I'm back from an importer who sells household appliances under several shop brands. They want a robot vacuum cleaner for flats with hard floors, 100,000 a year. Their buyers have tiled or laminate rooms, low sofas and small children.

**What it has to do**
- Fit under furniture: hard body at most 360 mm across and 90 mm high, and at most 3 kg.
- Suction of 2,200 Pa, drawing no more than 28 W at full suction. It must run two hours at the normal setting and recharge within 8 hours.
- Travel at 0.25 m/s or more, and bring dirt out from along the skirting.
- Hold at least 0.4 litre of dust. The owner empties it without tools and without turning the robot over.
- Notice furniture straight ahead at a push of 8 N or less, stop at a stair edge when driving forwards, and stop when picked up.
- With the dust container out, a 5.6 mm rod (a toddler's finger) must not reach the fan.

It runs unattended, so IEC 60335-2-2 will be applied strictly.

**What it has to fit**
- Their charging dock, with two contacts 82 mm apart under the front.
- Their adapter, 19 V and 0.6 A, with a 5.5 x 2.1 mm plug.
- Their mop tank, which clips into two slots of 13 x 3.5 mm, 109 mm apart, under the rear.

**Money and making**
The works cost should stay below 45 euros, battery included. The maker moulds plastics and assembles small appliances by hand. Their line can handle four screw sizes at most, and they have no gear-cutting machines.

The designer's answer:

## What the brief comes down to

- **Energy.** I budget 17 W at the normal setting. Two hours then need 34 Wh. Four 18650 cells give 14.8 V x 2.6 Ah = 38.5 Wh; three would give 28.9 Wh and fail.
- **Suction.** A 60 mm impeller at 18,500 rpm has a tip speed of 58 m/s. Air density times speed squared is about 4,050 Pa, so 2,200 Pa asks for 54 % of it, which a small radial blower can reach.
- **Push.** Rolling at 3 kg takes about 1.5 N (5 % of the weight), and pressing the bumper far enough to be noticed takes 4.9 N. The wheels must give 6.4 N together.
- **Speed.** 0.25 m/s on a 66 mm wheel is 72 rpm.

## Choices that set the layout

| Question | Chosen | Rejected, and why |
|---|---|---|
| Picking up dirt | Direct suction, two side brushes sweeping inward | A roller brush would fit in a 360 mm body, but adds a motor and gearbox to the 28 W and the cost, and hard floors don't need it |
| Finding the way | Wheel counters, five infrared boards | A laser turret adds about 20 mm: 98 mm against 90, and costs more |
| Wheels | Sprung swinging arms | Fixed wheels can't show that the robot has been lifted |
| Dust bin | Lifts out through a lid on top | A rear drawer takes the blower's place and pushes it toward the battery |

From front to rear come the caster, battery, nozzle, bin and blower. The main board lies over the battery.

## Wheels that fall when the robot is lifted

Each gear case is also the suspension arm. Its motor lies on the pivot, so the heavy part hardly moves and its lead only twists. The axle sits 52.8 mm from the pivot and drops 24 mm over 27 degrees. A finger on the arm then works a microswitch.

The ratio is 2.5 x 2.5 x 4 x 2.5 = 62.5, so 5,000 rpm becomes 80 rpm, or 0.28 m/s. Rated torque of 0.12 N m at a 33 mm radius gives 3.6 N a wheel, 7.3 N for both. The controller cuts off at 0.45 N m, 13.6 N a wheel, which is beyond the tyre's grip. At that torque the last mesh carries 0.45 / 0.012 = 37.5 N on 6.2 mm of face at module 0.8, about 25 MPa with a form factor of 0.3; the mesh before it carries 15 N on 3 mm at module 0.5, about 33 MPa. Acetal yields at about 65 MPa, so it bears these peaks. At rated torque the teeth see 7 and 9 MPa, well under the 20 MPa or so that it stands in long, warm running.

The inner axle bush sits inside the wheel, its middle 0.5 mm from the tyre's, so the wheel hardly overhangs.

The suspension spring pulls 6.7 N at 23 mm, 155 N mm. The robot's weight holds the arm up with an estimated 515 N mm. Traction acts 36 mm below the pivot, so it lifts the body only from (515 - 155) / 36 = 10 N a wheel, about where the tyre slips.

## A bumper that feels a light touch

The bumper floats between top panel and chassis with 4 mm of travel. Two sprung levers hold it forward, and each keeps a flag in a light gate. The gate opens after about 1.4 mm. By then each spring gives 0.47 N/mm x 6.2 mm = 2.9 N, which the lever turns into 2.9 x 21.5 / 25.4 = 2.5 N at the bumper. Two pins in fan-shaped pockets end the forward travel, so the gates take no blow.

## Keeping the air path tight and fingers out

Air goes through nozzle, flap, bin, mesh, pleated filter, duct and blower, and leaves through slots in the rear wall. The bin's front and back lean 5 degrees, so it wedges against its foam seals as it drops in. These press with 5 and 6 N; their lift is 11 x sin 5° = 1 N, less than the weight of the bin, estimated at 260 g.

Four bars in the duct's floor leave gaps of at most 4.8 mm over the blower's eye.

The lid turns on a 3 mm rod. Two foam pads rub on its arms and hold it at any angle, and steel bars stop it at 90 degrees.

## Pieces, materials and processes

At 100,000 a year moulds pay for nearly everything. The cost aim decides how many: the 18 gears come from five moulds, and wheels and brushes share three of the gears. Brushed motors serve for wheels and brushes.

| Pieces | Material | Process and what it asks |
|---|---|---|
| Chassis, battery hatch | ABS V0 | Moulded; flame-retardant round the battery |
| Brush gear covers | PA6 V0 | Moulded; they carry motors |
| Top shell, panel, bumper, retainer, hoods, gear cases and their covers, duct, nozzle, bin handle, filter frame, button rim, switch bezel, scraper carrier, caster roller | ABS | Moulded; draft on ribs and bosses |
| Bin and cover | Clear ABS | Moulded; slides for windows and catches |
| Lid, button, bumper window | PC | Moulded |
| Gears, wheel hubs, bump levers, caster fork | Acetal | Moulded; they slide on other pieces or take press fits |
| Tyres, scraper blade, buffer strip, blower mount | TPE | Moulded |
| Side brushes | PP core, TPE hub, nylon tufts | Hub moulded round core and tufts |
| Wheel axles, caster stem | Steel C10C | Cold-headed and knurled |
| Charging pads, scraper clamp | Brass, stainless steel | Stamped |
| Springs | Stainless steel | Coiled |
| Lid's rod and stop bars | Stainless steel, mild steel | Cut from wire; sawn and tapped |
| Circuit boards | FR4 | Etched and soldered |
| Seals, pads, washers, inlet flap | Foam, felt, PET | Die-cut |

Motors, blower, battery, switches, light gates, cliff sensors, speaker, jack, bushes, pins and filter are bought.

## Leads past moving parts

Leads are pushed into forks on the wheel hoods and the battery's bay, clear of the top shell as it comes down. Wheel-motor leads are held where they stop moving, with slack toward the pivot. The two-pole plugs for rocker, charging, brush motors and speaker are of four different types, so none fits another duty's socket.

## Building and servicing

1. Build the wheel modules; press each hub on while its gear case is open.
2. Fit pads, sensors, speaker, nozzle and caster to the chassis.
3. Add brush gears and covers, wheel modules, hoods and springs.
4. Add blower, duct, light gates, levers, infrared boards, switch bezel and main board; plug in.
5. Fit lid, button and panel to the top shell, close it with eight screws from below, then fit bumper and retainer.
6. From below fit scraper, battery, hatch, caster roller and brushes. The bin drops in last.

The owner can pull off the brushes and the caster roller to clear hair. The battery comes out behind four screws.

## Check against the brief

| Target | Verdict |
|---|---|
| 360 mm across, 90 mm high | Met: 320 mm, and 78.3 mm over the button's rim |
| 3 kg | Met: 2.6 kg |
| 2,200 Pa | To be tested at the nozzle: the blower is rated at just 2,200 Pa, with no reserve for leaks; if it falls short, a stronger one must be found within the 28 W |
| 28 W | To be tested: the blower takes 18 W and leaves 10 W, but the other motors are rated at 14 W together, so the controller must hold them and the electronics to 10 W |
| Two hours | To be tested: 38.5 / 17 = 2.3 h if the 17 W hold; 1.4 h at full suction |
| Recharge in 8 h | To be tested: 2.6 Ah / 0.51 A = 5.1 h plus the tapering end |
| 0.25 m/s | Met: 0.28 m/s |
| Skirting | To be tested: tufts reach about 6 mm past the side and 38 mm past the front corners |
| 0.4 litre | Met: 154 x 75 x 51 mm ahead of the filter, less the handle's recess, is 0.5 litre |
| Emptying | Met: lid, handle, lift |
| Furniture at 8 N | To be tested: 4.9 N by calculation, without friction |
| Stair edge | To be tested: the front sensor sees it 33 mm before the caster, or 22 mm just after reversing |
| Picked up | To be tested: the switch should trip three quarters of the way down |
| 5.6 mm rod | Met: 4.8 mm gaps |
| Dock, adapter, tank | Met: pads 82 mm apart, matching jack, slots of 13 x 3.5 mm, 109 mm apart |
| IEC 60335-2-2 | To be tested; gear cases and switch bezel carry motors, switch and jack in plain ABS, which must pass the glow-wire test or change to ABS V0 |
| Four screw sizes | Met: three |
| No gear cutting | Met: all gears moulded |
| 45 euros | Not costed: parts, moulds and assembly must be priced before release; shared gears, brushed motors and no turret serve it |

**Trade-offs I accept**
- At full speed the robot carries 0.1 J and the bumper springs take about 0.02 J, so the bumper reaches its stop. The infrared boards must slow the robot first.
- Without the tank, some exhaust can escape through its slots.
- Hoods, gear cases, brush covers and bump levers need left and right moulds.

No sensor looks for stairs behind, so in free reverse the robot could drop down them on to a child. The controller therefore lets it back only along the straight track it has just driven forward, by at most half that track's length and never more than 300 mm. A turn or a lift sets the track to zero. The unused half allows for wheels that slipped on the way forward. Before release this limit is still to be tested at a stair edge, with slipping wheels too.

A robot set on the dock by hand has no such track, and backs out up to 300 mm over untried floor. Its axles lie 167 mm behind its front, so the wheels get 467 mm away from where the front stood. The manual therefore says: "Keep the dock at least 1 m away from stairs. A robot that you set on it by hand backs out without seeing them."

design.py (build123d, millimetres) builds the pieces and their assembly, and ends with product, the parts list, where each made piece names the folder of its shop programs. Its other words: bodies: what moves as one, the first standing still; joins: how the copies of a body hold; joints: a tree, each at 0 in the pose drawn; stops: copies that meet at the end of a range; couples: gears, screws, belts and cables; followers: pushed along until they touch; rolls: how it runs on the floor; springs: their two ends; cables: drawn only; order: each copy with the way it comes from, and how far; show: about six seconds of the product at work; along: threaded on before the wire is fixed; limbs: a latch, tab or flap that bends as part of its piece; yearly: how many are made in a year; spec: the ratings, loads, sizes and flows of such a product; drives: what moves each axis; tools: tool points with their payload. Part 1 of 5:

FILE: design.py
"""Robot vacuum cleaner, 320 x 78: two sprung drive wheels, a caster, two side brushes, direct suction into a lift-out bin.
The front is toward -y. Shells are drawn about the point on the floor under the centre; paired features are given for +x."""

import functools
import math

from build123d import *


ADD, CUT, KEEP = Mode.ADD, Mode.SUBTRACT, Mode.INTERSECT
DRAFT = 0.6  # on ribs, bosses and bores
WALL = 3  # chassis
THIN = 2  # small mouldings
COVE = WALL / 2  # where two walls meet, the inside corner is rounded with half the wall, and a hidden outside with one wall more
ROOT, SUNK = WALL / 4, 0.05  # the fillet at the root of a rib or boss, and how far under the wall's face its toe runs out
SHUT_OFF = 3  # lean of the edges along which cavity and core shut on each other

# Tapping screws for plastics: thread, head, head height, pilot, clearance hole, boss
BIG_D, BIG_HEAD, BIG_HIGH, BIG_PILOT, BIG_CLEAR, BIG_BOSS = 2.9, 5.5, 2.4, 2.3, 3.4, 6.6
SMALL_D, SMALL_HEAD, SMALL_HIGH, SMALL_PILOT, SMALL_CLEAR, SMALL_BOSS = 2.2, 4.2, 1.8, 1.7, 2.7, 5
BIG_L, SMALL_L = 9.5, 6.5
WASHER_D, WASHER_BORE, WASHER_T = 6, 2.7, 0.5  # ISO 7089 M2.5
POST_D = 4.6  # carries a washer and a small screw
M3_D, M3_HEAD, M3_HIGH, M3_CLEAR, M3_L, M3_DEEP = 3, 5.6, 2.4, 3.4, 5, 3.5  # ISO 7045, and its hole in a motor

# Bought: loudspeaker, rocker switch and wheel-drop switch
SPEAKER_D = 28  # outside diameter
SPEAKER_H = 5  # depth over all
SPEAKER_RIM = 2  # width of the gasket on the rim
SPEAKER_RIM_H = 0.6  # gasket thickness
SPEAKER_TRAY = 2.6  # basket depth, rim to floor
SPEAKER_FLOOR = 22  # diameter of the basket's floor
SPEAKER_CUP = 13.5  # magnet cup diameter
SPEAKER_VENT = 2.2  # vents in the floor
ROCKER_SWITCH_L = 21  # rim length, in front of the panel
ROCKER_SWITCH_W = 15  # rim width
ROCKER_SWITCH_RIM = 2  # rim thickness
ROCKER_SWITCH_CUT_L = 19.2  # cut-out length
ROCKER_SWITCH_CUT_W = 13  # cut-out width
ROCKER_SWITCH_PANEL_MIN = 0.8  # thinnest panel
ROCKER_SWITCH_PANEL_MAX = 2.5  # thickest panel
ROCKER_SWITCH_DEPTH = 12.5  # body depth behind the panel's front, without the tabs
ROCKER_SWITCH_TILT = 10  # tilt of the rocker to either side
ROCKER_SWITCH_TAB_W = 4.8  # width of the push-on tabs
ROCKER_SWITCH_TAB_L = 7.5  # length of the tabs
ROCKER_SWITCH_TABS = [[0, 0], [7, 0]]  # tabs' places, x and y
MICROSWITCH_HX = -8.6  # lever's hinge along x
MICROSWITCH_HY = 7.6  # lever's hinge above the mounting holes
MICROSWITCH_REACH = 32  # lever's length from its hinge: a spring blade, 0.3 thick
MICROSWITCH_LIFT = 12.5  # lever's slope at rest
MICROSWITCH_WIDE = 3.6  # lever width
MICROSWITCH_ROLLER = 0  # roller diameter, 0 for a plain lever
MICROSWITCH_RISE = 0  # roller's axis above the lever
MICROSWITCH_L = 19.8  # case length
MICROSWITCH_H = 10.2  # case height
MICROSWITCH_T = 6.4  # case thickness
MICROSWITCH_BELOW = 2.9  # mounting holes above the case's foot
MICROSWITCH_PITCH = 9.5  # between the mounting holes
MICROSWITCH_HOLE = 2.35  # mounting hole
MICROSWITCH_PX = -2.5  # plunger from the middle, along x
MICROSWITCH_PD = 2  # plunger diameter
MICROSWITCH_TX = [-8, 0.8, 8]  # terminals along x
MICROSWITCH_TERM_W = 3.2  # terminal width
MICROSWITCH_TERM_L = 6.4  # terminal length
MICROSWITCH_TERM_T = 0.5  # terminal thickness
MICROSWITCH_EYE = 1.6  # hole in the terminal, 0 for none
MICROSWITCH_PRESSED = 8  # the lever's tip at the arm's stop. It switches at 10.5 +-1.6; once the plunger is home the blade gives 3 mm more at under 1 N

# Bought: the caster's flanged bushes
SWIVEL_BORE, SWIVEL_OD, SWIVEL_L, SWIVEL_FLANGE, SWIVEL_T, SWIVEL_LEAD = 4, 5.5, 4, 9.5, 0.75, 0.5

# Heights
BELLY, TOP = 10, 78
FLOOR = BELLY + WALL
PARTING = 21.5  # the chassis is widest here
LEDGE = PARTING + WALL
RIM_TOP, FRONT_TOP, SKIRT = 22.5, 58, 19
DECK, DECK_UNDER, PANEL_UNDER = 72.5, 69.8, 76
SPLIT_Y = 2  # the bumper's half ends and the rear half begins

# Sections (r, z), outside and inside; a pair of points in brackets is an arc through the first to the second
PAN_REAR = [(0, BELLY), (126, BELLY), [(143, 12.3), (154.97, 19.5)], (155, PARTING), (154.95, RIM_TOP)]
PAN_REAR_IN = [(0, FLOOR), (126, FLOOR), [(142, 15.1), (152.3, 21)], (152.35, PARTING), (153, DECK)]
PAN_FRONT = [(0, BELLY), (138, BELLY), (142.6, 13), (143, PARTING), (152.4, PARTING), (152, FRONT_TOP)]
PAN_FRONT_IN = [(0, FLOOR), (137, FLOOR), (139.8, 14.8), (140.2, LEDGE), (149.4, LEDGE), (150, DECK)]
PAN_CORNERS = [PAN_FRONT[3], *PAN_FRONT_IN[1:3], PAN_FRONT_IN[4]]
PANEL_R = 141
SHELL_REAR = [(0, DECK), (137.3, DECK), (137.5, PANEL_UNDER), (PANEL_R + 0.3, PANEL_UNDER), (PANEL_R + 0.4, 77.7), [(150.5, 74.4), (157.2, 68)], (158, SKIRT)]
SHELL_REAR_IN = [(0, DECK_UNDER), (137.3, DECK_UNDER), (139.9, 73.1), (141, 73.9), (142.4, 74.3), [(149, 71.8), (154.1, 66.8)], (155, SKIRT - 6)]
SHELL_FRONT = [(0, DECK), (146.5, DECK), (151.9, 67), (152.1, FRONT_TOP)]
SHELL_FRONT_IN = [(0, DECK_UNDER), (145.5, DECK_UNDER), (149.6, 66), (150.4, SKIRT - 6)]
SHELL_COVE, SHELL_CORNERS, STEP_COVE = 1.3, SHELL_FRONT_IN[1:3], 3  # the last sweeps the deck up to the top panel's seat
FACET_Y, FACET_TURN, FACET_DRAFT = SPLIT_Y + 2.4, 40, 1.2  # in the gap behind the bumper, a tapering facet leans the rear wall's outer edge by the shut-off's angle

# Underside
SHELL_SCREWS = [(59.5, -106), (144, 8), (87.5, 63.5), (61, 121)]
SHELL_WELL_D, SHELL_POST_D, SHELL_SEAT = 8, 11.6, 56  # the screws sit deep in wells
HATCH_W, HATCH_Y, HATCH_T = 56, (-100, -49.5), 2
HATCH_SCREWS = [(45, -93), (45, -57)]
BATTERY_BAY_W, BATTERY_BAY_Y, BATTERY_BAY_TOP = 41, (-90, -51.5), 51.8
BATTERY_L, BATTERY_W, BATTERY_X, BATTERY_Z = 70, 37, -3, 13.4  # four 18650 cells, two by two
BATTERY_RIBS = ((-1, -78), (-1, -64), (1, -84.5), (1, -57))  # by side and y
NOOK_X, NOOK_W, NOOK_TOP = 54, 20, 28  # beside the bay, under the hatch: the battery is plugged in here
CONNECTOR_AT, CONNECTOR_W, CONNECTOR_T, CONNECTOR_PITCH, CONNECTOR_Z = (48.5, -72), 9.2, 5.6, 2.5, (-7, 10)  # snapped into the nook's ceiling
PAD_AT, PAD_L, PAD_W, PAD_T, PAD_CORNER = (41, -117), 21, 12, 0.5, 1.5
PAD_TAB_W, PAD_TAB_H, PAD_BEND_R, PAD_SINK, PAD_RELIEF = 4.8, 11, 0.5, 0.5, (0.75, 0.6)
PAD_BLADE_W, PAD_LUG_W, PAD_LUG_L, PAD_SLIT_Z = 2.8, 1.4, 2.5, 1.7  # each tab is slit into a blade, 2.8 x 0.5 to DIN 46244, and a lug that is clinched over the floor
PAD_SLOT_PLAY, PAD_SLOT_LIP = 0.1, 0.3
LABEL_W, LABEL_Y, LABEL_DEEP, LABEL_CORNER = 49.5, (8, 52), 0.3, 2.7  # the rating label's recess
DIMPLES, DIMPLE_D, DIMPLE_DEEP = [(-62.5, 2.5), (0, 2.5), (62.5, 2.5)], 7, 4
TANK_SLOT_X, TANK_SLOT_Y, TANK_SLOT_W = 54.5, (101, 114), 3.5
SPEAKER_AT, SPEAKER_Z, SPEAKER_RING, SPEAKER_HOLE, SPEAKER_HOLES = (108.5, 63.5), 15.5, 5, 2, 5
CLIFF_ANGLES, CLIFF_R, CLIFF_L, CLIFF_T, CLIFF_Z, CLIFF_SOCKET = (-56, 0, 56), 142.4, 18, 5.4, (13.5, LEDGE), 4

# Nozzle and scraper
NOZZLE_W, NOZZLE_Y, NOZZLE_Z, NOZZLE_EAR_Z = 37.5, -47, (9.5, 44.5), 17.5
NOZZLE_SCREW = (43.5, -40)
SCRAPER_Y, SCRAPER_KNEE, SCRAPER_WING, SCRAPER_ANGLE, SCRAPER_W = -18, 41, 25, 45, 11
SCRAPER_PITCH, SCRAPER_WING_SCREW, SCRAPER_CORNER = 32, 19, 4
CARRIER_SCREW, CARRIER_T, CARRIER_BOSS_TOP = (40.5, -8), 1.8, 14.5
BLADE_T, BLADE_LOW, CLAMP_T = 1.2, 0.8, 0.8
STANDOFF_D, STANDOFF_H = 4.4, 1  # the clamp is screwed down on these, and squeezes the blade by a sixth

# Caster
CASTER_Y, CASTER_CUP_D, CASTER_CUP_TOP, CASTER_TRAIL = -114.5, 44, 35.5, 5.5
ROLLER_D, ROLLER_W, ROLLER_PIN, ROLLER_PIN_L = 25, 18, 3, 26
CLIP_WALL, CLIP_THROAT, CLIP_SLIT, CLIP_Z = 0.8, 2.6, 1, (9, 15)  # the clips that the roller's axle snaps into
FORK_R, FORK_Z, FORK_ROOF, FORK_TOP = 20.7, (7, 24), 26, CASTER_CUP_TOP - SWIVEL_T
STEM_D, STEM_KNURL, STEM_L, STEM_HEAD, STEM_FOOT, STEM_PLAY = 3.95, 3.8, 28, 7, 27.5, 0.5  # its foot bottoms in the fork, which sets the end play
STEM_SEAT = STEM_FOOT + STEM_L - STEM_PLAY - SWIVEL_T  # the bushes' outer ends lie 20 apart: their friction takes a quarter of the trail's moment

# Gears: (teeth, module)
PINION, FAST_WHEEL, SLOW_WHEEL = (12, 0.5), (30, 0.5), (48, 0.5)
SLOW_PINION, AXLE_WHEEL, BRUSH_WHEEL = (12, 0.8), (30, 0.8), (36, 0.8)
PRESSURE_ANGLE, SHIFT, BACKLASH, PINION_TIP, WHEEL_TIP = 20, 0.35, 0.16, 0.95, 1.1  # addenda, in modules
GEAR_PIN, GEAR_BORE, GEAR_BOSS, GEAR_PIN_L, LONG_PIN_L = 2, 2.15, 4.4, 14, 18
PINION_L, FAST_FACE, FAST_L, SLOW_FACE, SLOW_L, AXLE_FACE = 3, 2.6, 6.4, 3.2, 9.9, 6.2
END_PLAY, PIN_GRIP = 0.2, 0.03


def centres(a, b):
    return (a[0] + b[0]) * a[1] / 2


def toward(start, length, angle):
    return start[0] + length * math.cos(math.radians(angle)), start[1] + length * math.sin(math.radians(angle))


# Wheel module, in the gear case's frame: x from the motor toward the axle, z outward. Inside
WHEEL_D, TYRE_X, TYRE_W, HUB_R, TYRE_STRETCH = 66, 94.5, 19, 29.8, 0.65
TREAD_DEEP, TREAD_BLOCKS, TREAD_ROWS, TREAD_GAP, TREAD_RING, TREAD_VEE = 1.3, 24, 4, 1.6, 1, 1.2
AXLE_Y, AXLE_Z, PIVOT_Z, ARM_DROP = 6.5, WHEEL_D / 2, 36, 27
GEAR_1_U = centres(PINION, FAST_WHEEL)
GEAR_2_U = GEAR_1_U + centres(PINION, FAST_WHEEL)
GEAR_3_U = GEAR_2_U + centres(PINION, SLOW_WHEEL)
ARM_L = GEAR_3_U + centres(SLOW_PINION, AXLE_WHEEL)
ARM_SLOPE = math.degrees(math.asin((PIVOT_Z - AXLE_Z) / ARM_L))
PIVOT_Y = AXLE_Y - ARM_L * math.cos(math.radians(ARM_SLOPE))
CASE_X, CASE_R, CASE_END_R, CASE_DEEP, CASE_WALL = 115, 15, 18, 13.2, 1.8
GEAR_1_W, GEAR_2_W, GEAR_3_W = 2.6, 5.9, 2.6  # where each gear begins along its pin
CASE_SCREWS = [(15.7, 12.1), (44.4, 14.2)]
SLEEVE_D, SLEEVE_L, SLEEVE_STEP, TRUNNION_D, TRUNNION_L = 28.4, 26, 22.2, 8, 5
AXLE_D, AXLE_GEAR_D, AXLE_HUB_D, AXLE_HEAD, AXLE_GRIP = 5, 5.4, 4.5, 7, 0.07
BUSH_D, BUSH_L, BUSH_W = 9, 5, (-13, -2.7)
HUB_L, HUB_RIDGE = 7.2, (0.6, 1.5)  # the ridge that keeps the tyre on: height, half width
MOTOR_D, MOTOR_L, MOTOR_BOSS, MOTOR_SHAFT, MOTOR_NOSE, MOTOR_PITCH = 24.4, 30.8, 6.4, 2, 5.2, 17  # size 370, two M3; the pinion is pressed flush with the nose
LUG_Y, LUG_H, LUG_T, NUB_R, NUB_HIGH = -5, 23, 2.4, 2.5, 0.9
WELL_X, WELL_Y, WELL_WALL = (92.5, 132), (-62, 42), 3
WHEEL_GAP_X, WHEEL_GAP_Y, ARM_GAP_REAR = 116, -39, 27
HOOD_SCREWS, HOOD_ROOF, HOOD_T, HOOD_ARCH = [(114, -67.6), (137.5, 22), (120, 47.5)], 52.6, 1.8, 34.5
HOOD_PEGS, HOOD_PEG, HOOD_TOP = [(136.5, -30), (104, 46.5)], 2.8, HOOD_ROOF + HOOD_T
# The spring's lengths are inside its hooks. With 1.2 N of initial tension it pulls 6.7 N, 155 N mm, and 4.2 N with the wheel down.
# The weight holds the arm up with 515 N mm, so traction lifts the body only from (515 - 155) / 36 = 10 N, where the tyre slips.
SPRING_D, SPRING_WIRE, SPRING_COILS, SPRING_FREE, SPRING_L = 6.5, 0.6, 24, 26, 50
SPRING_X, SPRING_Z, ANCHOR_Y = CASE_X + CASE_DEEP - LUG_T / 2, PIVOT_Z + LUG_H, PIVOT_Y + LUG_Y + SPRING_L
HOOK_HOLE, HOOK_EYE, ANCHOR_REACH = 1.8, 4.8, 3.5  # the eyes on lug and hood
FINGER_AT, FINGER_D, FINGER_L = (-12, 19), 3, 5  # on the spring's lug, from the pivot: it trips the drop switch three quarters of the way down
FINGER_END = PIVOT_Y + FINGER_AT[0] * math.cos(math.radians(ARM_DROP)) + FINGER_AT[1] * math.sin(math.radians(ARM_DROP)) + FINGER_D / 2
DROP_X, DROP_Y, DROP_SWING = 101, FINGER_END + MICROSWITCH_PRESSED, 12.4
LUG_STOP = PIVOT_Y + LUG_Y / math.cos(math.radians(ARM_DROP)) + (HOOD_TOP - PIVOT_Z) * math.tan(math.radians(ARM_DROP))  # the end of the hood's slot stops the falling arm
ARM_LEAN = math.radians(ARM_SLOPE + ARM_DROP) + math.asin((CASE_END_R - CASE_R) / ARM_L)  # of the fallen case's underside
ARM_GAP_FRONT = PIVOT_Y + ((PIVOT_Z - BELLY - WALL / 2) * math.cos(ARM_LEAN) - CASE_R - 0.3) / math.sin(ARM_LEAN)

# Forks that hold the leads: x, y and the floor of the slot.
FORK_GAP, FORK_DEEP = 2.4, 8.5
LANE_FORKS, CORNER_FORK = [(119, 40, 61), (119, -30, 61)], (93, -71, 52)  # on a wheel hood
ROOF_FORKS = [(-38, -52, 55.5), (4, -52, 55.5)]  # on the battery's bay
DROP_CLIP, WHEEL_CLIP = (100.5, -58, 61.5), (71, -69.5, 41)

# Side brush and its gearbox
BRUSH_AT, BRUSH_R, BRUSH_ARMS, BRUSH_DROOP = (93, -82), 74, 3, 10
CONE_R, CONE_TIP_R, CONE_Z, CONE_SINK_R, CONE_SINK_Z = 28, 13, 8.4, 11, 10.3
BRUSH_HUB_R, BRUSH_HUB_Z, BRUSH_ARM_Z, BRUSH_ARM_D, BRUSH_ARM_R, BRUSH_COLLAR = 10, (4, 9.3), 7.8, 4.2, 27, (4.6, 4)
CORE_D, CORE_FLAT, CORE_CAP, TONGUE_T, TONGUE_W = 14, 5.2, 1, 0.8, 2.9  # the hub's hard core and its two snap tongues
TUFT_D, TUFT_FROM, TUFT_ROOT, BRISTLE_D, BRISTLE_FAN, BRISTLE_PITCH = 2.2, 12, 33, 0.9, 1.9, 0.2
STUB_D, STUB_SQUARE, STUB_TIP, STUB_TOP_D, STUB_CORE, BRUSH_GEAR_Z = 7, 4.8, 5.4, 5, 2.4, (14, 19)
BARB_HIGH, BARB_W, BARB_Z = 0.45, 3, (6.9, 7.9, 8.5)  # foot, crest and top
BRUSH_TURNS = (172, 262, 15)  # from each axis to the next, output first
BRUSH_SLOW_AT = toward(BRUSH_AT, centres(SLOW_PINION, BRUSH_WHEEL), BRUSH_TURNS[0])
BRUSH_FAST_AT = toward(BRUSH_SLOW_AT, centres(PINION, SLOW_WHEEL), BRUSH_TURNS[1])
BRUSH_MOTOR_AT = toward(BRUSH_FAST_AT, centres(PINION, FAST_WHEEL), BRUSH_TURNS[2])
BRUSH_ROOM = [(*BRUSH_AT, 15.9), (*BRUSH_SLOW_AT, 13.2), (*BRUSH_FAST_AT, 8.8), (*BRUSH_MOTOR_AT, 12.3)]
BRUSH_SLOW_Z, BRUSH_FAST_Z, BRUSH_COVER_Z = 13.1, 20.2, 27.2  # the pinion and the fast wheel pass 1 above the slow wheel
BRUSH_SCREWS = [(62, -68), (72, -107.3), (101.3, -98.8)]
FLAT_MOTOR_D, FLAT_MOTOR_L = 32, 19.5  # size 500, two M3

# Bumper
BUMPER_END, BUMPER_TRAVEL, BUMPER_IN, BUMPER_FOOT, BUMPER_COVE = -4, 4, 156.4, 16.2, 1
BUMPER = [(159.8, BUMPER_FOOT), (159.6, 69.5), [(155.8, 74.7), (150.2, 77.8)], (148, 77.7), (145.8, 75.7), (136.5, 75.5), (136.5, 74), (152.5, 73.4),
          (BUMPER_IN, 70), (BUMPER_IN, 21.3), (151.9, 19.8), (151.9, BUMPER_FOOT)]
WINDOW_R, WINDOW_Z, WINDOW_END = (157.9, 159.7), (30, 58), -22
STRIP_R, STRIP_Z = 161, 26.4
RETAINER = [(147.5, BUMPER_FOOT), (159.7, BUMPER_FOOT), (159.68, 15.4), (157.6, 13.5), (148.6, 13.5), (147.6, 14.3)]
RETAINER_ANGLES, RETAINER_SCREW_R, RETAINER_SEAT, RELIEF_DEEP = (-82, -47, -15.5, 15.5, 47, 82), 154.4, 15, 0.5
TIP_ROOM_W, TIP_ROOM_R, TIP_ROOM_H = 9, 149, 1  # recesses under the chassis' ledge, which the points of these screws run into
# Two pins sit in the tips of fan-shaped pockets. Hit on one side, the bumper swings about the far pin:
# the near lever's nose goes in 2.5 and clears its gate at 1.3, the far one stays.
GUIDE_ANGLE, GUIDE_R, GUIDE_D, GUIDE_L, GUIDE_PLAY, BUMPER_GATE = 20, 149.2, 3.2, 2.8, 0.2, (0, -155.5)
EYE_ANGLES, EYE_R, EYE_L, EYE_Z, EYE_T = (-56, -30, 0, 30, 56), 145.2, 24, (36, 52), 1.6  # infrared boards
EYE_PORTS, EYE_SOCKET = ((7, 4.6), (-6.5, 6.6)), (5, 12.8)  # emitter and receiver, each behind its own notch: x and width; the socket on the board's back
EYE_SPREAD = (1, 4.5)  # degrees to either side that the bumper is open
LEVER_AT, LEVER_Z, LEVER_NOSE_X, LEVER_NOSE_R, LEVER_SWING = (21.5, -136.5), (27.5, 33.5), 50, 2.6, 9.2
LEVER_NOSE = (LEVER_NOSE_X, -math.sqrt((BUMPER_IN - LEVER_NOSE_R) ** 2 - LEVER_NOSE_X ** 2))
BUMP_SPRING_X, BUMP_SPRING_Y, BUMP_SPRING_D, BUMP_SPRING_WIRE, BUMP_SPRING_COILS, BUMP_SPRING_FREE = 43, (-140, -117), 6, 0.5, 9, 28
GATE_AT, GATE_L, GATE_T, GATE_SLOT, GATE_Z, GATE_SCREW_Y, FLAG_W = (33.5, -113.7), 13, 6, 5.4, (17.5, 26.8), -104, 2.4

# Top panel, lid and button
LID_R, LID_FRONT, LID_CORNER, LID_T, LID_GAP, LID_OPEN = 118.7, -48, 11, 3.4, 0.5, 90
LID_FEET, LID_FOOT_SPAN = (8, 58, 122, 172), 22
NOTCH_W, NOTCH_FLANK, NOTCH_Y = 6.5, 21, 126.5
HINGE_Y, HINGE_Z, HINGE_ARMS, HINGE_T, HINGE_R, HINGE_EYE, HINGE_LEG = -60, DECK, (68.6, 76.3, 84), 4.2, (13.3, 20.3), 3.2, 7
HINGE_X, HINGE_W = HINGE_ARMS[1] + HINGE_T / 2, HINGE_ARMS[2] + HINGE_T - HINGE_ARMS[0]
ROD_D, ROD_HALF, ROD_PLAY, ROD_CHAMFER = 3, 98, 0.25, 0.4
FRICTION_T, FRICTION_H, FRICTION_SQUEEZE = 4, 5.5, 1.3  # firm foam pads that press 7 N each on the arms: 0.22 N m against the lid's 0.11, 2 N at the notch
FRICTION_BACK = HINGE_Y + HINGE_R[1] - FRICTION_SQUEEZE + FRICTION_T
STOP_Y, STOP_L, STOP_W, STOP_T, STOP_PITCH = HINGE_Y + 7.5, 34, 7, 3, 28  # steel bars across the arms' slots
STOP_SCREWS = [(HINGE_X + side * STOP_PITCH / 2, STOP_Y) for side in (1, -1)]
PANEL_SCREWS, PANEL_BOSS_Z = [(56.5, -68), (106, -56), (24, -126)], 70.5
BUTTON_Y, BUTTON_W, BUTTON_CORNER, BUTTON_RIM, BUTTON_STEM, BUTTON_TRAVEL, BUTTON_PLAY = -110.5, 24, 6.5, 1.4, 4, 0.25, 0.5
BUTTON_FLANGE = PANEL_UNDER - 1.2 - BUTTON_PLAY
LAMP_AT, LAMP_HOLE = (-3, -116), 3.5  # lights the button from below

# Rear wall: exhaust slots, switch bezel
VENT_ROWS, VENT_LOW, VENT_STEP, VENT_PITCH, VENT_W, VENT_H = (12, 12, 12, 11, 11, 10, 9), 28, 4, 2.5, 4.6, 2
BEZEL_ANGLE, BEZEL_W, BEZEL_WING, BEZEL_TOP, BEZEL_FLOOR, BEZEL_POCKET = 150, 25.5, 4.5, 49, 151, (24.6, 47)
JACK_V, JACK_D, JACK_PAD = 15.8, 8, 1.2

# Bin. Its front and back lean, so that it wedges against the seals
BIN_W, BIN_Y, BIN_Z, BIN_CORNER, BIN_LEAN, BIN_FLANGE, BIN_T = 80, (-30, 66), (17, 70), 12.4, 5, 2, 2.6
BAY_GAP, BAY_BOTTOM, BAY_WALL, BIN_LIFT = 0.6, 15.2, 2.6, 180
SEAL_T, SEAL_W, SEAL_SQUEEZE = 3, 3, 0.8  # soft foam, 10 kPa at this squeeze: 5 N on the inlet, 6 N on the outlet
SEAL_GAP = SEAL_T - SEAL_SQUEEZE
INLET_W, INLET_Z, OUTLET_W, OUTLET_Z = 31, (25.5, 39.5), 34.5, (45, 63)
FLAP_T, FLAP_LAP, FLAP_ROOT, FLAP_OPEN = 0.1, 2.5, 9.5, 60
FRAME_W, FRAME_Y, FRAME_Z, FRAME_WALL, FRAME_BARS = 56, 49.8, (BIN_Z[0] + 1.5 * BIN_T, 67.5), 1.8, 6  # it stands on two rails, above the floor's rounded corner
MESH_T, FILTER_T, FILTER_PLEATS, FILTER_GAP = 0.3, 6, 26, 1
KEY_Z, KEY_OUT = 46, 2  # a rib on one side of the frame: turned round, it stands 11 proud
COVER_Z, GASKET_T = 71, 1.5
COVER_GROOVE, COVER_SEAL_INSET, BEAD_W = 1, 1.1, 1.2  # the cover's seal lies in a groove, and only a bead on the bin's rim presses it: 6 N
BIN_RIM = COVER_Z + COVER_GROOVE - SEAL_T - 0.2
COVER_HINGE_X, COVER_KNUCKLE, COVER_LUGS, COVER_LUG_L, COVER_OPEN = -85.9, 2.5, (-6, 36), 6, 274.4  # it swings right round, on to the bin's bottom edge
CATCH_Y, CATCH_W, CATCH_T, CATCH_Z, CATCH_BARB = (2, 34), 10, 1.5, 56, 0.8  # length and barb
CATCH_BEND, CATCH_BAR, CATCH_RIB = 5, 4, 4  # a bar joins the catches, so that one finger frees both
TRAY_W, TRAY_Y, TRAY_Z = 57, (-7, 47.3), 61.5
HANDLE_Y, HANDLE_Z, HANDLE_W, HANDLE_BAR, HANDLE_REACH, HANDLE_HUB = 13, 67, 56.3, 10, 33.3, 5
HANDLE_PIN, HANDLE_PIN_L, HANDLE_PIN_HEAD, HANDLE_PIN_SEAT = 3, 12, 5, 60.6  # tight in the cover, so that no dust gets by

# Blower and duct
FAN_AT, FAN_Z, FAN_MOTOR_D, FAN_MOTOR_Z, FAN_EYE, IMPELLER_D, IMPELLER_BLADES = (0, 108), (22, 40), 44, 14.5, 26, 60, 9
VOLUTE, VOLUTE_TONGUE, FAN_MOUTH_X, FAN_MOUTH_Y = (33, 38), 72, 13, 38
FAN_RPM = 18500
PLENUM_X, PLENUM_Y = 80, 77
MOUNT_T, MOUNT_SQUEEZE, DUCT_Z, DUCT_R, DUCT_WALL, DUCT_SCREW = 3, 0.25, (42, 66), 24, 2.8, (43.5, 98)
GUARD_D, GUARD_BARS, GUARD_BAR, GUARD_PITCH = FAN_EYE + 4, 4, 1.6, 6.3  # the grille in the duct's floor, over the blower's eye

# Main board, over the battery
BOARD_W, BOARD_Y, BOARD_Z, BOARD_T, BOARD_CORNER, BOARD_HOLE = 53, (-136, -60), 58.5, 1.6, 7, 2.7
BOARD_SCREWS = [(15, -121), (33, -78)]
# Side-entry sockets: the middle of each mouth, on the board's edge
SOCKETS = {"battery": (33, -60), "speaker": (45.5, -60), "fan": (-12, -60), "jack": (-24, -60), "rocker": (21, -60),
           **{f"{name} {n}": (side * BOARD_W, y) for name, y in (("drop", -73), ("wheel", -84), ("brush", -94), ("gate", -120)) for n, side in ((1, 1), (2, -1))},
           "eyes": (-14, -136), "cliffs": (11, -136), "pads": (30, -136)}
PLUG_Z, LOOP_R, HARNESS_R, HARNESS_Z = BOARD_Z + BOARD_T + 2.4, 5.2, 133, 48.6  # the leads' ways
TACT_W, TACT_BODY, TACT_H, TACT_BUTTON = 6, 3.5, 5, 3.5


O = [(0, 0)]


def both(points):
    return [(side * x, y) for side in (1, -1) for x, y in points]


def ahead(r, angle):
    """The point at radius r, so many degrees from straight ahead toward +x."""
    return toward((0, 0), r, angle - 90)


def rect(x0, x1, y0, y1, r=0.0, turn=0.0):
    with BuildSketch() as s:
        with Locations(Rot(0, 0, turn) * Pos((x0 + x1) / 2, (y0 + y1) / 2)):
            RectangleRounded(abs(x1 - x0), abs(y1 - y0), r) if r else Rectangle(abs(x1 - x0), abs(y1 - y0))
    return s.sketch


def discs(points, d):
    with BuildSketch() as s:
        with Locations(*points):
            Circle(d / 2)
    return s.sketch


def outline(points, r=0.0, only=None):
    """A closed outline of lines and [through, to] arcs; its corners, or only those that are listed, are rounded to r."""
    with BuildSketch() as s:
        with BuildLine():
            last = points[0]
            for p in [*points[1:], points[0]]:
                ThreePointArc(last, *p) if isinstance(p, list) else Line(last, p)
                last = p[1] if isinstance(p, list) else p
        make_face()
        corners = [v for v in s.vertices() if not only or any(math.dist((v.X, v.Y), at) < 0.01 for at in only)]
        if r and corners:
            fillet(corners, r)
    return s.sketch


def belt(circles, grow=0.0):
    """The outline of a belt round circles (x, y, r), given counter-clockwise."""
    pairs = list(zip(circles, circles[1:] + circles[:1]))
    normals = [math.degrees(math.atan2(b[1] - a[1], b[0] - a[0]) - math.acos((a[2] - b[2]) / math.dist(a[:2], b[:2]))) for a, b in pairs]
    points = []
    for c, start, end in zip(circles, normals[-1:] + normals, normals):
        points += [toward(c, c[2] + grow, start), [toward(c, c[2] + grow, start + (end - start) % 360 / 2), toward(c, c[2] + grow, end)]]
    return outline(points)


def bar(a, b, width):
    return belt([(*a, width / 2), (*b, width / 2)])


def draw(sketches, z0, z1, mode=ADD, draft=DRAFT, on=Plane.XY):
    """Extrudes from z0 to z1, narrowing by the draft."""
    way = on.z_dir * (z1 - z0)
    faces = [f for s in (sketches if isinstance(sketches, list) else [sketches]) for f in (on.location * Pos(0, 0, z0) * s).faces()]
    extrude([f if f.normal_at().dot(way) > 0 else -f for f in faces], amount=abs(z1 - z0), taper=draft, mode=mode)


def cut(sketches, z0, z1, on=Plane.XY):
    draw(sketches, z0, z1, CUT, 0, on)


def pegs(points, d, z0, z1, mode=ADD, draft=DRAFT, on=Plane.XY):
    """Bosses or holes of diameter d at z0, narrowing toward z1."""
    r, length = d / 2, abs(z1 - z0)
    with Locations(*[on.location * Pos(*p, (z0 + z1) / 2) * Rot(180 * (z1 < z0), 0, 0) for p in points]):
        Cone(r, r - length * math.tan(math.radians(draft)), length, mode=mode) if draft else Cylinder(r, length, mode=mode)


def holes(points, d, z0, z1, on=Plane.XY):
    pegs(points, d, z0, z1, CUT, 0, on)


def lead_in(points, d, z, way, on=Plane.XY, size=0.3):
    """The chamfer at the mouth of a hole that runs from z along way."""
    pegs(points, d + 2 * size, z, z + way * size, CUT, 45, on)


def turned(section, mode=ADD, at=(0, 0), r=0.0, only=None):
    revolve(Pos(*at) * Plane.XZ.location * outline(section, r, only), Axis((*at, 0), (0, 0, 1)), mode=mode)


def edges_at(builder, z):
    return builder.edges().filter_by(Plane.XY).filter_by_position(Axis.Z, z - 0.01, z + 0.01)


def domed(plan, z0, z1, r, draft=DRAFT):
    """A block, or the room of a pocket, with its edges at z1 rounded."""
    with BuildPart() as p:
        draw(plan, z0, z1, draft=draft)
        fillet(edges_at(p, z1), r)
    return p.part


def footed(block, sole, z0, z1, r):
    """A block with a fillet round its foot, where it rises from a sole that lies in the floor."""
    with BuildPart() as p:
        draw(sole, z0, z1, draft=0)
        add(block)
        fillet(p.edges(Select.NEW).filter_by_position(Axis.Z, z1 - 0.01, z1 + 0.01), r)
    return p.part


def flared(ribs, wall):
    """The plan of upright ribs, with fillets where they leave a wall."""
    with BuildSketch() as s:
        add(wall)
        corners = [v.center() for v in wall.vertices()]
        add(ribs)
        fillet([v for v in s.vertices() if wall.distance_to(v) < 0.01 and all((v.center() - at).length > 0.01 for at in corners)], ROOT)
    return s.sketch


def fence(outer, inner, z0, z1):
    """A closed rib with draft on both faces."""
    with BuildPart() as p:
        draw(outer, z0, z1)
        draw(inner, z1, z0, CUT)
    return p.part


def fork(at, root, gap=FORK_GAP, deep=FORK_DEEP, turn=0):
    """A post with a slot that leads along y (turned, along x) are pushed into; the thickest goes in last and wedges."""
    x, y, floor = at
    with BuildPart() as p:
        draw(Pos(x, y) * rect(-gap / 2 - THIN, gap / 2 + THIN, -1.1, 1.1, turn=turn), root, floor + deep)
        draw(Pos(x, y) * rect(-gap / 2 - 0.05, gap / 2 + 0.05, -2, 2, turn=turn), floor + deep, floor, CUT)
    return p.part


def between(outer, inner, share):
    """The section that lies so far through the wall."""
    mix = lambda a, b: [mix(u, v) for u, v in zip(a, b)] if isinstance(a, list) else tuple(u + (v - u) * share for u, v in zip(a, b))
    return mix(outer, inner)


def half_round(section, y, z, side, r=0.0, only=None):
    """A filled section turned about the centre, and cut off at y, to the rear (1) or front (-1); the cut leans back above and below z, for draft."""
    with BuildPart() as p:
        for way in (1, -1):
            draw(rect(-200, 200, y, side * 200), z, z + 100 * way)
        turned([*section, (0, section[-1][1])], KEEP, r=r, only=only)
    return p.part


SIDE = Plane.YZ  # sketch in y and z, extrude along x
FRONT = Plane(origin=(0, 0, 0), x_dir=(-1, 0, 0), z_dir=(0, 1, 0))  # sketch in -x and z, extrude along y
LEAN = math.tan(math.radians(BIN_LEAN))


def bin_plan(z, grow=0.0):
    """The bin's outside at height z."""
    down = BIN_Z[1] - z
    w = BIN_W + grow - down * math.tan(math.radians(1))
    return Pos(0, 0, z) * rect(-w, w, BIN_Y[0] - grow + down * LEAN, BIN_Y[1] + grow - down * LEAN, BIN_CORNER + grow)


def bin_block(z0, z1, grow, r=0.0):
    """The bin's shape, so much larger, its bottom edges rounded to r."""
    with BuildPart() as p:
        loft([bin_plan(z0, grow), bin_plan(z1, grow)], ruled=True)
        if r:
            fillet(edges_at(p, z0), r)
    return p.part


def bin_face(end, z, out=0.0):
    """The plane of the bin's front (0) or back (1) at height z, so far out from it; y runs up the wall and z outward."""
    side = 2 * end - 1
    return Plane(origin=(0, BIN_Y[end] - side * (BIN_Z[1] - z) * LEAN, z), x_dir=(-side, 0, 0), z_dir=(0, side, -LEAN)).offset(out)


def window(half, z, grow=0.0):
    return rect(-half - grow, half + grow, -(z[1] - z[0]) / 2 - grow, (z[1] - z[0]) / 2 + grow, 2 + grow)


def middle(pair):
    return sum(pair) / 2


def teeth(gear):
    """Involute teeth, the first on +x; each flank is an arc through three points of the involute."""
    count, module = gear
    shift, pressure = SHIFT if count < 17 else -SHIFT, math.radians(PRESSURE_ANGLE)
    pitch = count * module / 2
    base, tip, root = pitch * math.cos(pressure), pitch + module * ((PINION_TIP if count < 17 else WHEEL_TIP) + shift), pitch - module * (1.25 - shift)
    involute = lambda a: math.tan(a) - a
    half = lambda r: math.degrees((math.pi / 2 + 2 * shift * math.tan(pressure) - BACKLASH / 2) / count + involute(pressure) - involute(math.acos(min(base / r, 1))))
    start = max(base, root)
    waist, points = (start + tip) / 2, []
    for k in range(count):
        at = lambda r, side: toward((0, 0), r, 360 * k / count + side * half(r))
        points += [at(root, -1)] * (root < start) + [at(start, -1), [at(waist, -1), at(tip, -1)], at(tip, 1), [at(waist, 1), at(start, 1)]] + [at(root, 1)] * (root < start)
    return outline(points)


def meshing(turn, gear, mate, direction):
    """How far the mate is turned, which lies in that direction from a gear that is turned so far."""
    return direction + 180 + 180 / mate[0] - gear[0] / mate[0] * (turn - direction)


def along_wing(length, back=0.0):
    """A point on the scraper's wing, so far behind its middle line."""
    return toward(toward((SCRAPER_KNEE, SCRAPER_Y), length, -SCRAPER_ANGLE), back, 90 - SCRAPER_ANGLE)


def scraper_line(back, length):
    knee = (SCRAPER_KNEE + back * math.tan(math.radians(SCRAPER_ANGLE / 2)), SCRAPER_Y + back)
    tip = along_wing(length, back)
    return [(-tip[0], tip[1]), (-knee[0], knee[1]), knee, tip]


SCRAPER_SCREWS = [(0, SCRAPER_Y), *both([(SCRAPER_PITCH, SCRAPER_Y), along_wing(SCRAPER_WING_SCREW)])]


# ---- Chassis and top shell

def pan(share):
    """The chassis as a solid: its outside (0), its inside (1), or between."""
    y = SPLIT_Y + WALL * share
    with BuildPart() as p:
        add(half_round(between(PAN_REAR, PAN_REAR_IN, share), y - 0.6, 80, 1))
        add(half_round(between(PAN_FRONT, PAN_FRONT_IN, share), y + 0.4, 0, -1, COVE, PAN_CORNERS))
    return p.part


def brush_cones(lift):
    """The shallow cones round the brush stubs, cut off by the front edge."""
    with BuildPart() as p:
        for at in both([BRUSH_AT]):
            turned([(0, CONE_Z + lift), (CONE_TIP_R, CONE_Z + lift), (CONE_R, BELLY + lift), (CONE_R, BELLY + lift + 1), (0, BELLY + lift + 1)], at=at)
        turned([(0, lift), (134 - lift, lift), (137.5 - lift, BELLY + lift), (137.5 - lift, LEDGE), (0, LEDGE)], KEEP)
    return p.part


def hatch_plan(grow):
    with BuildSketch() as s:
        add(rect(-HATCH_W - grow, HATCH_W + grow, HATCH_Y[0] - grow, HATCH_Y[1] + grow, 4 + grow))
        add(discs([(0, CASTER_Y)], CASTER_CUP_D + 1.6 - 2 * grow), mode=CUT)
    return s.sketch


def hatch_seat(grow):
    return rect(-HATCH_W - THIN - grow, HATCH_W + THIN + grow, HATCH_Y[0] - THIN - grow, HATCH_Y[1] + THIN + grow, 6)


def battery_bay(grow):
    return rect(-BATTERY_BAY_W - grow, BATTERY_BAY_W + grow, BATTERY_BAY_Y[0] - grow, BATTERY_BAY_Y[1] + grow, 3 + grow)


def nook_plan(grow):
    return rect(BATTERY_BAY_W - 5, NOOK_X + grow, CONNECTOR_AT[1] - NOOK_W / 2 - grow, CONNECTOR_AT[1] + NOOK_W / 2 + grow, 2 + grow)


def guide_ends(side):
    """The two ends of a bumper's guide pin, which lies along the rim."""
    return [toward(ahead(GUIDE_R, side * GUIDE_ANGLE), way * GUIDE_L / 2, side * GUIDE_ANGLE) for way in (-1, 1)]


def guide_pocket():
    """Room for the left pin to go back by the bumper's travel, up to 45 degrees to either side."""
    (inner, outer), reach = [(x, y + GUIDE_PLAY) for x, y in guide_ends(1)], BUMPER_TRAVEL + GUIDE_PLAY
    corners = [inner, outer, toward(outer, reach, 45), toward(outer, reach, 90), toward(inner, reach, 135)]
    return belt([(*at, GUIDE_D / 2 + GUIDE_PLAY) for at in corners])


def well_plan(grow):
    return rect(WELL_X[0] - grow, WELL_X[1] + grow, WELL_Y[0] - grow, WELL_Y[1] + grow, 1.5 + grow)


def cliff_plans(grow):
    return [rect(-CLIFF_L / 2 - grow, CLIFF_L / 2 + grow, -CLIFF_R - CLIFF_T / 2 - grow, -CLIFF_R + CLIFF_T / 2 + grow, turn=a) for a in CLIFF_ANGLES]


def tip_rooms():
    """Room for the points of the retainer's screws, wherever the bumper goes."""
    draw([rect(-TIP_ROOM_W / 2, TIP_ROOM_W / 2, -200, -TIP_ROOM_R, turn=a) for a in RETAINER_ANGLES], PARTING, PARTING + TIP_ROOM_H, CUT, 10)


def pad_slots(grow):
    w, y = PAD_TAB_W / 2 + PAD_SLOT_PLAY + grow, PAD_W / 2
    return [Pos(*at) * rect(-w, w, s * (y - 2 * PAD_T - grow), s * (y + PAD_SLOT_PLAY + grow)) for at in both([PAD_AT]) for s in (1, -1)]


def saddles():
    """The two bearings of the suspension arm, split between chassis and hood."""
    holes([(PIVOT_Y, PIVOT_Z)], SLEEVE_D + 0.3, WELL_X[0] - 4, WELL_X[0] + 1, SIDE)
    holes([(PIVOT_Y, PIVOT_Z)], TRUNNION_D + 0.3, WELL_X[1] - 1, WELL_X[1] + 4, SIDE)


def on_well(x, y):
    """The nearest point of the wheel well's inner face."""
    return min(max(x, WELL_X[0]), WELL_X[1]), min(max(y, WELL_Y[0]), WELL_Y[1])


def on_gearbox(at):
    """The nearest axis of the brush gearbox."""
    return min((circle[:2] for circle in BRUSH_ROOM), key=lambda centre: math.dist(centre, at))


def well_and_posts(side):
    """The wheel well and the free-standing shell posts, filleted into the floor of the rear (1) or the front (-1) half. Their soles lie inside the floor."""
    margin, split, lap = COVE + 1.2, SPLIT_Y + WALL, 4.5
    floor = [*PAN_REAR_IN[:3], (160, PAN_REAR_IN[2][1][1])] if side > 0 else [(0, FLOOR), (160, FLOOR)]
    beyond, posts = lambda lap: rect(-200, 200, split - side * lap, -side * 200), SHELL_SCREWS[2:] if side > 0 else SHELL_SCREWS[:1]
    with BuildSketch() as soles:
        add([well_plan(WELL_WALL + margin), discs(posts, SHELL_POST_D + 2 * margin)])
        add(beyond(0), mode=CUT)
    with BuildPart() as walls:
        draw(well_plan(WELL_WALL), CONE_Z, PIVOT_Z)
        pegs(posts, SHELL_POST_D, CONE_Z, SHELL_SEAT + 1, draft=0.8)
        cut(beyond(lap), 0, TOP)
    with BuildPart() as ground:
        turned([(0, 0), *floor, (160, 0)])
    with BuildPart() as p:
        add(Pos(0, 0, -2 * SUNK) * ground.part)
        cut(beyond(lap), 0, TOP)
        add(walls.part)
        fillet([e for e in p.edges(Select.NEW) if side * (e.center().Y - split) > 0.1 - lap], COVE)
        draw(soles.sketch, 0, TOP, KEEP, 0)
    return p.part


def rear_ribs():
    """The grid that stiffens the rear floor, the duct's boss, and the fence that leads the exhaust to the slots; filleted into the flat of the floor."""
    root, low, flat = CONE_Z, FAN_Z[0] - 2, PAN_REAR_IN[1][0] - 0.5
    with BuildPart() as walls:
        draw([rect(x - 0.9, x + 0.9, PLENUM_Y + 1, math.sqrt(153 ** 2 - x ** 2)) for x in (35, 70, 100)] + [rect(35, 100, 88, 89.8), rect(-1, 35, 138, 139.8)], root, low)
        draw(rect(-1, 132, PLENUM_Y, PLENUM_Y + 2.4), root, low)
        draw([rect(PLENUM_X - 50, PLENUM_X + 2.4, PLENUM_Y, PLENUM_Y + 2.4), rect(PLENUM_X, PLENUM_X + 2.4, PLENUM_Y, 127)], root, DUCT_Z[0] - 1)
        pegs([DUCT_SCREW], BIG_BOSS, root, DUCT_Z[0])
        draw(rect(DUCT_SCREW[0] - 1.1, DUCT_SCREW[0] + 1.1, PLENUM_Y + 1, DUCT_SCREW[1]), root, DUCT_Z[0] - 4)
    with BuildPart() as p:
        add(footed(walls.part, rect(-5, 160, PLENUM_Y - 2, 160), 0, FLOOR - SUNK, ROOT))
        pegs(O, 2 * flat, 0, TOP, KEEP, 0)
        add(walls.part)
        draw(rect(0, 160, 0, 160), 0, TOP, KEEP, 0)
    return p.part


def brush_gearbox():
    """Its wall, tied to the wheel well and the shell's post, with two of the bosses for the cover's screws."""
    with BuildPart() as block:
        draw([belt(BRUSH_ROOM, 2.4), rect(BRUSH_AT[0] - 2, BRUSH_AT[0] + 9.5, -69, WELL_Y[0]), bar(SHELL_SCREWS[0], BRUSH_FAST_AT, 4)], CONE_Z, BRUSH_COVER_Z)
        draw([bar(at, on_gearbox(at), SMALL_BOSS + 0.3) for at in BRUSH_SCREWS[:2]], CONE_Z, BRUSH_COVER_Z)
    return footed(block.part, belt(BRUSH_ROOM, 14), 0, FLOOR - 2 * SUNK, ROOT)

@functools.cache
def eye_holder():
    """Two posts that hold an infrared board, and the light barrier between its emitter and receiver.."""
    face = PAN_FRONT_IN[4][0] + 2 * SUNK
    wall = lambda half: (discs(O, 2 * (face + COVE)) - discs(O, 2 * face)) & rect(-half, half, -160, 0)
    with BuildPart() as p:
        draw(flared([rect(s * (EYE_L / 2 - 1.7), s * (EYE_L / 2 + 1.7), -face - 0.3, -EYE_R + 3.6) for s in (1, -1)], wall(EYE_L / 2 + 4)), LEDGE - 1, EYE_Z[1] - 2)
        draw(flared(rect(-1.1, 1.1, -face - 0.3, -EYE_R - 0.2), wall(2.6)), LEDGE - 1, EYE_Z[1] - 1)
    return p.part


def chassis_side():
    """What stands on the floor on each side: wheel well, brush gearbox, seats of lever, spring and gate.."""
    root, spring_z = CONE_Z, middle(LEVER_Z)
    with BuildPart() as p:
        draw(rect(-1, 160, -160, 160), 0, root, draft=0)
        for group in (well_and_posts(-1), brush_gearbox(), well_and_posts(1), rear_ribs()):
            add(group)
        draw(bar(BRUSH_SCREWS[2], on_gearbox(BRUSH_SCREWS[2]), SMALL_BOSS + 0.3), root, BRUSH_COVER_Z)  # this boss runs into the front wall
        pegs(SHELL_SCREWS[1:2], SHELL_POST_D, root, SHELL_SEAT + 1, draft=0.8)  # the step in the side wall braces this one
        draw([bar(at, on_well(*at), BIG_BOSS) for at in HOOD_SCREWS], root, PIVOT_Z)
        draw([bar(at, on_well(*at), HOOD_PEG + 1.4) for at in HOOD_PEGS], root, PIVOT_Z)
        pegs(HOOD_PEGS, HOOD_PEG, PIVOT_Z, PIVOT_Z + WALL + 0.5, draft=0)  # locate the hood
        pegs(HOOD_PEGS, HOOD_PEG, PIVOT_Z + WALL + 0.5, PIVOT_Z + WALL + 1.3, draft=30)
        add([domed(well_plan(0), PIVOT_Z, FLOOR - SUNK, ROOT), domed(belt(BRUSH_ROOM, 0.15), BRUSH_COVER_Z, FLOOR - SUNK, ROOT)], mode=CUT)
        pegs([BRUSH_AT], 2 * (BRUSH_ROOM[0][2] - 1), FLOOR, root, CUT)
        saddles()
        pegs(HATCH_SCREWS, SMALL_BOSS + 1, root, 19.5)
        pegs([NOZZLE_SCREW, (GATE_AT[0], GATE_SCREW_Y)], SMALL_BOSS, root, NOZZLE_EAR_Z)
        pegs([CARRIER_SCREW], SMALL_BOSS + 0.4, root, BIN_Z[0])
        pegs([LEVER_AT], POST_D + 1.6, root, LEVER_Z[0] - 0.1)
        pegs([LEVER_AT], POST_D + 0.1, LEVER_Z[0] - 0.1, LEVER_Z[1] + END_PLAY)
        draw(rect(GATE_AT[0] - 0.9, GATE_AT[0] + 0.9, GATE_AT[1] - 5, GATE_SCREW_Y - 1.5), root, GATE_Z[0])
        draw([rect(GATE_AT[0] + s * GATE_T / 2, GATE_AT[0] + s * (GATE_T / 2 + 1.9), GATE_AT[1] - 5, GATE_AT[1] - 1.5) for s in (1, -1)], root, GATE_Z[0] + THIN)  # keep the gate from turning
        draw(rect(BUMP_SPRING_X - 5.2, BUMP_SPRING_X + 5.2, BUMP_SPRING_Y[1] - 4, BUMP_SPRING_Y[1] + 2.2), root, spring_z + 4)
        draw(rect(BUMP_SPRING_X - 3.4, BUMP_SPRING_X + 3.4, BUMP_SPRING_Y[1] - 6, BUMP_SPRING_Y[1] + 0.04), spring_z + 4, root, CUT)
        draw(rect(BUMP_SPRING_X - 0.8, BUMP_SPRING_X + 0.8, BUMP_SPRING_Y[1] - 3.8, BUMP_SPRING_Y[1] + 1), root, spring_z - BUMP_SPRING_D / 2 - 0.1)
        draw([rect(x - 0.9, x + 0.9, 12, 56) for x in (22, 62)], root, BIN_Z[0])  # the bin stands on these
    return p.part


def chassis_fittings():
    """Walls, posts and ribs, raised from a slab that is then trimmed away."""
    root, roof, outside = CONE_Z, BATTERY_BAY_TOP + WELL_WALL, COVE + WELL_WALL
    cup = lambda grow: discs([(0, CASTER_Y)], CASTER_CUP_D + 2 * (WELL_WALL + grow))
    with BuildPart() as p:
        add(chassis_side())
        mirror(about=Plane.YZ)
        with BuildPart(mode=ADD):  # the battery's bay, on the hatch's seat
            add(footed(domed(battery_bay(WELL_WALL), root, roof, outside), hatch_seat(WALL), root, FLOOR + HATCH_T, COVE))
            draw(hatch_seat(0), root, TOP, KEEP)
        add(footed(domed(cup(0.1), root, CASTER_CUP_TOP + WALL, outside, 1), cup(COVE + 0.3), root, FLOOR, COVE))
        draw(rect(-12.5, 12.5, CASTER_Y + 15, BATTERY_BAY_Y[0]), root, CASTER_CUP_TOP + WALL)
        draw(nook_plan(2.4), root, NOOK_TOP + THIN)
        add([fork(at, roof - outside, turn=90) for at in ROOF_FORKS])
        pegs([(0, CASTER_Y)], SWIVEL_FLANGE + 0.8, CASTER_CUP_TOP, STEM_SEAT)
        draw([Pos(0, CASTER_Y) * rect(-10, 10, -0.9, 0.9, turn=a) for a in (0, 90)], CASTER_CUP_TOP + 1, STEM_SEAT - 7)
        pegs(both(BOARD_SCREWS[:1]), SMALL_BOSS + 0.2, CASTER_CUP_TOP + 1, BOARD_Z)
        pegs(both(BOARD_SCREWS[1:]), SMALL_BOSS + 0.2, roof - 1, BOARD_Z)
        pegs(DIMPLES, DIMPLE_D + 2 * THIN, root, BELLY + DIMPLE_DEEP + THIN)
        pegs([SPEAKER_AT], SPEAKER_D + 4.6, root, SPEAKER_Z + 2)
        pegs([SPEAKER_AT], SPEAKER_D + 0.4, FAN_Z[0], SPEAKER_Z, CUT)
        pegs([SPEAKER_AT], SPEAKER_D - 2 * SPEAKER_RIM, SPEAKER_Z, root, CUT)
        add(fence(discs([FAN_AT], FAN_MOTOR_D + 2 * MOUNT_T + 4), discs([FAN_AT], FAN_MOTOR_D + 2 * MOUNT_T + 0.1), root, 19))
        draw([rect(x, x + 2.4, FAN_AT[1] + FAN_MOUTH_Y - 5, FAN_AT[1] + FAN_MOUTH_Y - 0.5) for x in (FAN_MOUTH_X - 2.5, VOLUTE[1] + 0.1)], root, FAN_Z[0] + 5)  # keep the blower's mouth at the slots
        draw([rect(141, 149.8, v - 1, v + 1, turn=BEZEL_ANGLE) for v in (-BEZEL_W - 2, BEZEL_W + 2)], root, 40)
        draw(cliff_plans(2.2), root, LEDGE)
        with BuildPart(mode=KEEP):  # all of it ends inside the wall
            add([pan(0.7), brush_cones(0.7 * WALL)])
            draw(rect(-150, 150, SPLIT_Y - 1, SPLIT_Y + 6), PARTING + 0.5, TOP, draft=0)
    return p.part
